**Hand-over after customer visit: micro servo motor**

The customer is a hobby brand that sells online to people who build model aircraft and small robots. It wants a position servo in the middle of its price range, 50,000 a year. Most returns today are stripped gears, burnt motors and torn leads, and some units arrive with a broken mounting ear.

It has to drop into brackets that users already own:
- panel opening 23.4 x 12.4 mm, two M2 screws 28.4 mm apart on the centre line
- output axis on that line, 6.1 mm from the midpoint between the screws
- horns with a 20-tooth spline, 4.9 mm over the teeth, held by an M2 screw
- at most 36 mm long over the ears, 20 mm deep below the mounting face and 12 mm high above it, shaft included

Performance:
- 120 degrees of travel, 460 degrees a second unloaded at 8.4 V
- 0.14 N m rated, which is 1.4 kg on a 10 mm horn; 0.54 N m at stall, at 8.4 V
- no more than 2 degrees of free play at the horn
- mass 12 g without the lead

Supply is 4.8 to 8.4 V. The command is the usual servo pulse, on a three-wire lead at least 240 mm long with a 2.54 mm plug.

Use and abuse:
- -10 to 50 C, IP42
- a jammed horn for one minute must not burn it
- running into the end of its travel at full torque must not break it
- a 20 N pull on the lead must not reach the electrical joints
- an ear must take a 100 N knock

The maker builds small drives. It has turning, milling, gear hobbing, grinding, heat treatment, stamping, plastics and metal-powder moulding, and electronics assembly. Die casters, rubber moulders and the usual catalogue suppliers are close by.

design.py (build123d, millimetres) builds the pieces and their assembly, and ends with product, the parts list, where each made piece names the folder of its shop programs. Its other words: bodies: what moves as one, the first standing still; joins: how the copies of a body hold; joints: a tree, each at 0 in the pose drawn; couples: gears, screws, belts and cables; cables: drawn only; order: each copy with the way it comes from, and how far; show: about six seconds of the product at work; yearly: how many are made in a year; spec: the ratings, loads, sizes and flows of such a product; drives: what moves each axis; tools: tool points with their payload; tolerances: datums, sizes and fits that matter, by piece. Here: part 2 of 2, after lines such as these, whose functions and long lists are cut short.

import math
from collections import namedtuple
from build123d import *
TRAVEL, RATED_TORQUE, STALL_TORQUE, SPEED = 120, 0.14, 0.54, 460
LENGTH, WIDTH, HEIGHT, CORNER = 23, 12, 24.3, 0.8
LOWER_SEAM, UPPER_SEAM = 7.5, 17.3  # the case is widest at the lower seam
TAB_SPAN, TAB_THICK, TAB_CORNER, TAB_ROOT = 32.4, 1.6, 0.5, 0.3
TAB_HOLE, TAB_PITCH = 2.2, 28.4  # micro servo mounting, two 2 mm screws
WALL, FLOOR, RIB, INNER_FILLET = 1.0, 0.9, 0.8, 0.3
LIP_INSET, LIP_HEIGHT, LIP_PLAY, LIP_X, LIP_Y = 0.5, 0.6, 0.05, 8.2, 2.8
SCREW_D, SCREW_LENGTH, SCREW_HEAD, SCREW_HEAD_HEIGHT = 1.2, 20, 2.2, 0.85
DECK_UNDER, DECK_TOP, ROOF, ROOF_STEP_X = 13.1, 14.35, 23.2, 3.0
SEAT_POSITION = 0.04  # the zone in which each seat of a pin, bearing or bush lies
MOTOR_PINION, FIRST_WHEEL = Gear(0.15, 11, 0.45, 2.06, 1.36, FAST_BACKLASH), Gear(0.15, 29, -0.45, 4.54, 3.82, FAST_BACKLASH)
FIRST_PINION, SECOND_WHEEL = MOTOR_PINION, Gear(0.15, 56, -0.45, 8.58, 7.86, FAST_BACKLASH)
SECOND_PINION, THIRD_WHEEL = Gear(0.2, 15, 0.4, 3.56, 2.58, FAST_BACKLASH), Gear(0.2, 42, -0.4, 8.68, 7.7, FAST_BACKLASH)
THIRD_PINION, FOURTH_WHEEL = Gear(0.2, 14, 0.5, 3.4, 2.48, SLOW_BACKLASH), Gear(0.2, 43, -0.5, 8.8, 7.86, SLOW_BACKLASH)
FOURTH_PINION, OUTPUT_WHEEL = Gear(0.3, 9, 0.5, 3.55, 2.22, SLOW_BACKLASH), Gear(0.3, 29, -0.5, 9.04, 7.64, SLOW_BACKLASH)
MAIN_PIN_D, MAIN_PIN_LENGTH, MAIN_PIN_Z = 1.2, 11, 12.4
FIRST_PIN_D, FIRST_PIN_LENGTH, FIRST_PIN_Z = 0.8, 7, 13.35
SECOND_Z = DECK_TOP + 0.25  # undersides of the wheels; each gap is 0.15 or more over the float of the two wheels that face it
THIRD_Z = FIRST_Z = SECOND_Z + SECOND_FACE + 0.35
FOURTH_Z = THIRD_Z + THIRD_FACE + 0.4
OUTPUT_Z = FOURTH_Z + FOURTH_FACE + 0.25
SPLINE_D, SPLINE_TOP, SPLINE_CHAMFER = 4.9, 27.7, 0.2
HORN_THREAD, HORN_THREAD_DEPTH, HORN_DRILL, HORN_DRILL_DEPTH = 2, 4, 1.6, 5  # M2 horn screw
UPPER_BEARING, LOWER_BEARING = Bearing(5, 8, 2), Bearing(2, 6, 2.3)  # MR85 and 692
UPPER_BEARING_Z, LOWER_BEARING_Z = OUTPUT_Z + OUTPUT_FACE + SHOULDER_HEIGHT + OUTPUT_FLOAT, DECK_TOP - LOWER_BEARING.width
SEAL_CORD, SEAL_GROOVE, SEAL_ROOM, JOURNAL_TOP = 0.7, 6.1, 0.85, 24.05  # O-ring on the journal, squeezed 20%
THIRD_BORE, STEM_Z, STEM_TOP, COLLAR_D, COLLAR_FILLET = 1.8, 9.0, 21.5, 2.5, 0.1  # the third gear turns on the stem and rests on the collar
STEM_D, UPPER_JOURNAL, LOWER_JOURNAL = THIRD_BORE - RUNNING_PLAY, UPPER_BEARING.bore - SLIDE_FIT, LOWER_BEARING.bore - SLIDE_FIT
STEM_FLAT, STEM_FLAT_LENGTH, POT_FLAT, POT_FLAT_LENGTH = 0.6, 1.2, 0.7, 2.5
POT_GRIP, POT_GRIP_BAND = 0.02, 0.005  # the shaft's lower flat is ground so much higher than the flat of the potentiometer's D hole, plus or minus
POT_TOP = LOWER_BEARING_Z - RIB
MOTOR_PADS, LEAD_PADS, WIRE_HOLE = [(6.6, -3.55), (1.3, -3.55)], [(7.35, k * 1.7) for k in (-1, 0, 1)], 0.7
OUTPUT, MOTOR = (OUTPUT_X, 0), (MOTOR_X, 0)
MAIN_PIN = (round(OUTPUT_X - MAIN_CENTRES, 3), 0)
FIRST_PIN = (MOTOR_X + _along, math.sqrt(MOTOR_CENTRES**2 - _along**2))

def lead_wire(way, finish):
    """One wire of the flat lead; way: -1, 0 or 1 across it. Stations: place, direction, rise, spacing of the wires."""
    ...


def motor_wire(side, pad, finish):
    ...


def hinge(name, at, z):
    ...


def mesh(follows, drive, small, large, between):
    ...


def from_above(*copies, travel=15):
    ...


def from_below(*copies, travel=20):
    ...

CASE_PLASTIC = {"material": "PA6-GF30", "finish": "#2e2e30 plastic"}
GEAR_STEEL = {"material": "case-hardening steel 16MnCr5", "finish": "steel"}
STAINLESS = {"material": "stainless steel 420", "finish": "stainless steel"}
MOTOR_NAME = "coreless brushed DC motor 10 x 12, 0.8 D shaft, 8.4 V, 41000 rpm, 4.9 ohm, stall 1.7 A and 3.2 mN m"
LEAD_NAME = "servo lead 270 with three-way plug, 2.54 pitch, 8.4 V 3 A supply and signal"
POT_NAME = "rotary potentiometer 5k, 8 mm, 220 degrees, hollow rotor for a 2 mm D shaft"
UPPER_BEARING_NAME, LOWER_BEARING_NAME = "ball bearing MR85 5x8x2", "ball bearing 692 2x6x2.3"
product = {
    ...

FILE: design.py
    "pieces": {
        "Top cover": {"folder": "top_cover", **CASE_PLASTIC},
        "Middle case": {"folder": "middle_case", **CASE_PLASTIC},
        "Bottom cover": {"folder": "bottom_cover", **CASE_PLASTIC},
        "Lead grommet": {"folder": "lead_grommet", **CASE_PLASTIC},
        "Output shaft": {"folder": "output_shaft", **STAINLESS},
        "Output wheel": {"folder": "output_wheel", **STAINLESS},
        "Fourth gear": {"folder": "fourth_gear", **GEAR_STEEL},
        "Third gear": {"folder": "third_gear", **GEAR_STEEL},
        "Second gear": {"folder": "second_gear", **GEAR_STEEL},
        "First gear": {"folder": "first_gear", **GEAR_STEEL},
        "Motor pinion": {"folder": "motor_pinion", **GEAR_STEEL},
        "Control board": {"folder": "control_board", "material": "FR4", "finish": "green"},
        "Main gear pin": {"bought": f"hardened and ground pin {MAIN_PIN_D} x {MAIN_PIN_LENGTH}, h4", "material": "bearing steel 100Cr6", "finish": "steel"},
        "First gear pin": {"bought": f"hardened and ground pin {FIRST_PIN_D} x {FIRST_PIN_LENGTH}, h4", "material": "bearing steel 100Cr6", "finish": "steel"},
        "Upper bearing outer ring": {"bought": UPPER_BEARING_NAME, "material": "bearing steel 100Cr6", "finish": "steel", "grams": 0.17},
        "Upper bearing inner ring": {"bought": UPPER_BEARING_NAME, "material": "bearing steel 100Cr6", "finish": "steel", "grams": 0.09},
        "Lower bearing outer ring": {"bought": LOWER_BEARING_NAME, "material": "bearing steel 100Cr6", "finish": "steel", "grams": 0.21},
        "Lower bearing inner ring": {"bought": LOWER_BEARING_NAME, "material": "bearing steel 100Cr6", "finish": "steel", "grams": 0.07},
        "Output O-ring": {"bought": f"ORING {UPPER_BEARING.bore}x{SEAL_CORD}", "material": "rubber NBR", "finish": "black rubber"},
        "Motor can": {"bought": MOTOR_NAME, "material": "steel", "finish": "nickel", "grams": 3.7},
        "Motor rotor": {"bought": MOTOR_NAME, "material": "steel", "finish": "copper", "grams": 0.7},
        "Potentiometer body": {"bought": POT_NAME, "material": "PBT-GF30", "finish": "green plastic", "grams": 0.35},
        "Potentiometer rotor": {"bought": POT_NAME, "material": "PBT-GF30", "finish": "black plastic", "grams": 0.05},
        "Case screw": {"bought": f"pan head thread-forming screw for plastics {SCREW_D} x {SCREW_LENGTH}", "material": "steel", "finish": "nickel",
                       "threads": [{"male": True, "d": SCREW_D, "pitch": -0.4, "from": [0, 0, 5 - SCREW_LENGTH], "to": [0, 0, -SCREW_LENGTH]}]},
        "Lead plug": {"bought": LEAD_NAME, "material": "PA6", "finish": "black plastic", "grams": 0.2},
        "Plug contact": {"bought": LEAD_NAME, "material": "phosphor bronze", "finish": "gold", "grams": 0.07},
    },
    "bodies": {
        "case": ["Middle case-1"],
        "output": ["Output shaft-1", "Output wheel-1", "Upper bearing inner ring-1", "Lower bearing inner ring-1", "Potentiometer rotor-1"],
        "fourth gear": ["Fourth gear-1"],
        "third gear": ["Third gear-1"],
        "second gear": ["Second gear-1"],
        "first gear": ["First gear-1"],
        "motor": ["Motor rotor-1", "Motor pinion-1"],
    },
    "joins": [
        ["Output wheel-1", "Output shaft-1", "glue"],  # the flat turns only the potentiometer; retaining compound in the socket takes up its play
        ["Output shaft-1", "Potentiometer rotor-1", "press"],  # tight across the flat, so that the feedback follows every reversal
        ["Upper bearing outer ring-1", "Top cover-1", "press"],
        ["Lower bearing outer ring-1", "Middle case-1", "press"],
        ["Motor pinion-1", "Motor rotor-1", "glue"],  # the flat carries the torque, so that the thin hard rim needs no press
        ["Main gear pin-1", "Middle case-1", "press"],  # blind seats in deck and cover shut both pins in
        ["First gear pin-1", "Middle case-1", "press"],
        ["Motor can-1", "Middle case-1", "glue"],  # centred by its bush, and shut in between deck and floor
        ["Potentiometer body-1", "Middle case-1", "glue"],  # centred by its pilot, keyed by the ribs, and backed by the board
        ["Control board-1", "Potentiometer body-1", "solder"],
    ],
    "joints": [
        {**hinge("output", OUTPUT, UPPER_BEARING_Z), "range": [-TRAVEL / 2, TRAVEL / 2]},
        hinge("fourth gear", MAIN_PIN, FOURTH_Z),
        hinge("third gear", OUTPUT, THIRD_Z),  # it runs on the output's stem; its angle is counted from the case
        hinge("second gear", MAIN_PIN, SECOND_Z),
        hinge("first gear", FIRST_PIN, FIRST_Z),
        hinge("motor", MOTOR, DECK_UNDER),
    ],
    "couples": [
        mesh("fourth gear", "output", FOURTH_PINION, OUTPUT_WHEEL, ["Fourth gear-1", "Output wheel-1"]),
        mesh("third gear", "fourth gear", THIRD_PINION, FOURTH_WHEEL, ["Third gear-1", "Fourth gear-1"]),
        mesh("second gear", "third gear", SECOND_PINION, THIRD_WHEEL, ["Second gear-1", "Third gear-1"]),
        mesh("first gear", "second gear", FIRST_PINION, SECOND_WHEEL, ["First gear-1", "Second gear-1"]),
        mesh("motor", "first gear", MOTOR_PINION, FIRST_WHEEL, ["Motor pinion-1", "First gear-1"]),
    ],
    # Behind bridge and lead the motor draws 1.6 A and gives 3.0 mN m. Through 372:1 that is 0.67 N m greased (60%) and 0.54 N m nearly dry (48%).
    # The motor is wound for 375 degrees a second at 5 V; above that the controller caps the speed.
    "drives": [{"joint": "output", "by": ["Motor can-1", "Motor rotor-1"], "rated": RATED_TORQUE, "peak": STALL_TORQUE, "speed": SPEED, "brake": False}],
    # Rails: VBAT 4.8 to 8.4 V, 1.6 A at stall, from the host through the red and brown wire; 3.3 V, 5 mA, from the regulator U3.
    # Motor: H-bridge U2 on VBAT (4 A peak), through the red and blue motor wire, switched at 80 kHz with slow decay to keep the coreless winding's current smooth. No brake; the host stops it by cutting VBAT.
    # Stall protection: U1 sums the winding's heat from its duty and the potentiometer's speed. After 0.5 s of stall (25 K) it falls back to 28% duty, which holds the rated torque with 1 W.
    # Potentiometer: its three lugs stand in the board, on 3.3 V, the converter of the controller U1 and ground. Command pulse: orange wire to U1.
    "cables": [
        lead_wire(-1, "#6b3a2e plastic"), lead_wire(0, "#d8202c plastic"), lead_wire(1, "#f08a1c plastic"),
        motor_wire(1, MOTOR_PADS[0], "red plastic"), motor_wire(-1, MOTOR_PADS[1], "blue plastic"),
    ],
    "order": [
        {"put": ["Middle case-1"]},
        from_above("Lower bearing outer ring-1", "Lower bearing inner ring-1"),
        from_above("Main gear pin-1", "First gear pin-1"),
        from_below("Potentiometer body-1", "Potentiometer rotor-1"),
        from_below("Control board-1"),
        {"group": "motor", "steps": [{"put": ["Motor can-1", "Motor rotor-1"]}, from_above("Motor pinion-1")]},
        from_below("@motor"),
        from_above("Output shaft-1"),  # turned until its flat enters the potentiometer, pushed home to its collar, then set to mid-travel by the upper flat
        from_above("Second gear-1"),
        from_above("First gear-1"),
        from_above("Third gear-1"),
        from_above("Fourth gear-1"),
        from_above("Output wheel-1"),  # then all teeth, the pins' tips and the journal are greased
        {"group": "cover", "steps": [{"put": ["Top cover-1"]}, from_below("Output O-ring-1"), from_below("Upper bearing outer ring-1", "Upper bearing inner ring-1")]},
        from_above("@cover"),
        {"group": "bottom", "steps": [{"put": ["Bottom cover-1"]}, from_above("Lead grommet-1")]},  # astride the lead, which slides until the screws are driven
        from_below("@bottom"),
        from_below(*[f"Case screw-{k}" for k in (1, 2, 3, 4)], travel=22),
        from_above("Lead plug-1", *[f"Plug contact-{k}" for k in (1, 2, 3)]),
    ],
    "show": [
        {"move": {"output": 60}, "seconds": 1.2}, {"move": {"output": -60}, "seconds": 2}, {"move": {"output": 30}, "seconds": 1.6}, {"move": {"output": 0}, "seconds": 1},
    ],
    "tools": [{"on": "Output wheel-1", "at": [*OUTPUT, SPLINE_TOP], "payload_kg": 1.4}],
    "tolerances": {  # the seats lie within 12 mm of each other in one half of each mould, whose pins are set right after the first shots
        "Middle case": {"datums": [[0, WIDTH / 2 - LIP_INSET / 2, UPPER_SEAM], [*OUTPUT, DECK_TOP - 1]],
                        "features": [{"at": [*at, DECK_TOP - 0.5], "position": SEAT_POSITION} for at in (MAIN_PIN, FIRST_PIN, MOTOR)] + [{"at": [*OUTPUT, POT_TOP + RIB / 2], "position": SEAT_POSITION}]},
        "Top cover": {"datums": [[0, WIDTH / 2 - LIP_INSET / 2, UPPER_SEAM], [*OUTPUT, UPPER_BEARING_Z + 1]],
                      "features": [{"at": [*MAIN_PIN, UPPER_BEARING_Z + 1], "position": SEAT_POSITION}, {"at": [*FIRST_PIN, OUTPUT_Z + 1], "position": SEAT_POSITION}]},
        "Output shaft": {"datums": [[-LOWER_JOURNAL / 2, 0, LOWER_BEARING_Z - STEM_Z + 1]],
                         "features": [{"at": [POT_FLAT + POT_GRIP, 0, POT_FLAT_LENGTH / 2], "place": POT_GRIP_BAND}]},
    },
    "spec": {"grams": 12, "size": [TAB_SPAN, None, SPLINE_TOP], "volts": 8.4, "ip": 42, "celsius": [-10, 50],
             "loads": [{"joint": "output", "newton_metres": STALL_TORQUE}], "mates": [["Output wheel-1", f"M{HORN_THREAD}"], ["Top cover-1", f"holes {TAB_PITCH}"]]},
}
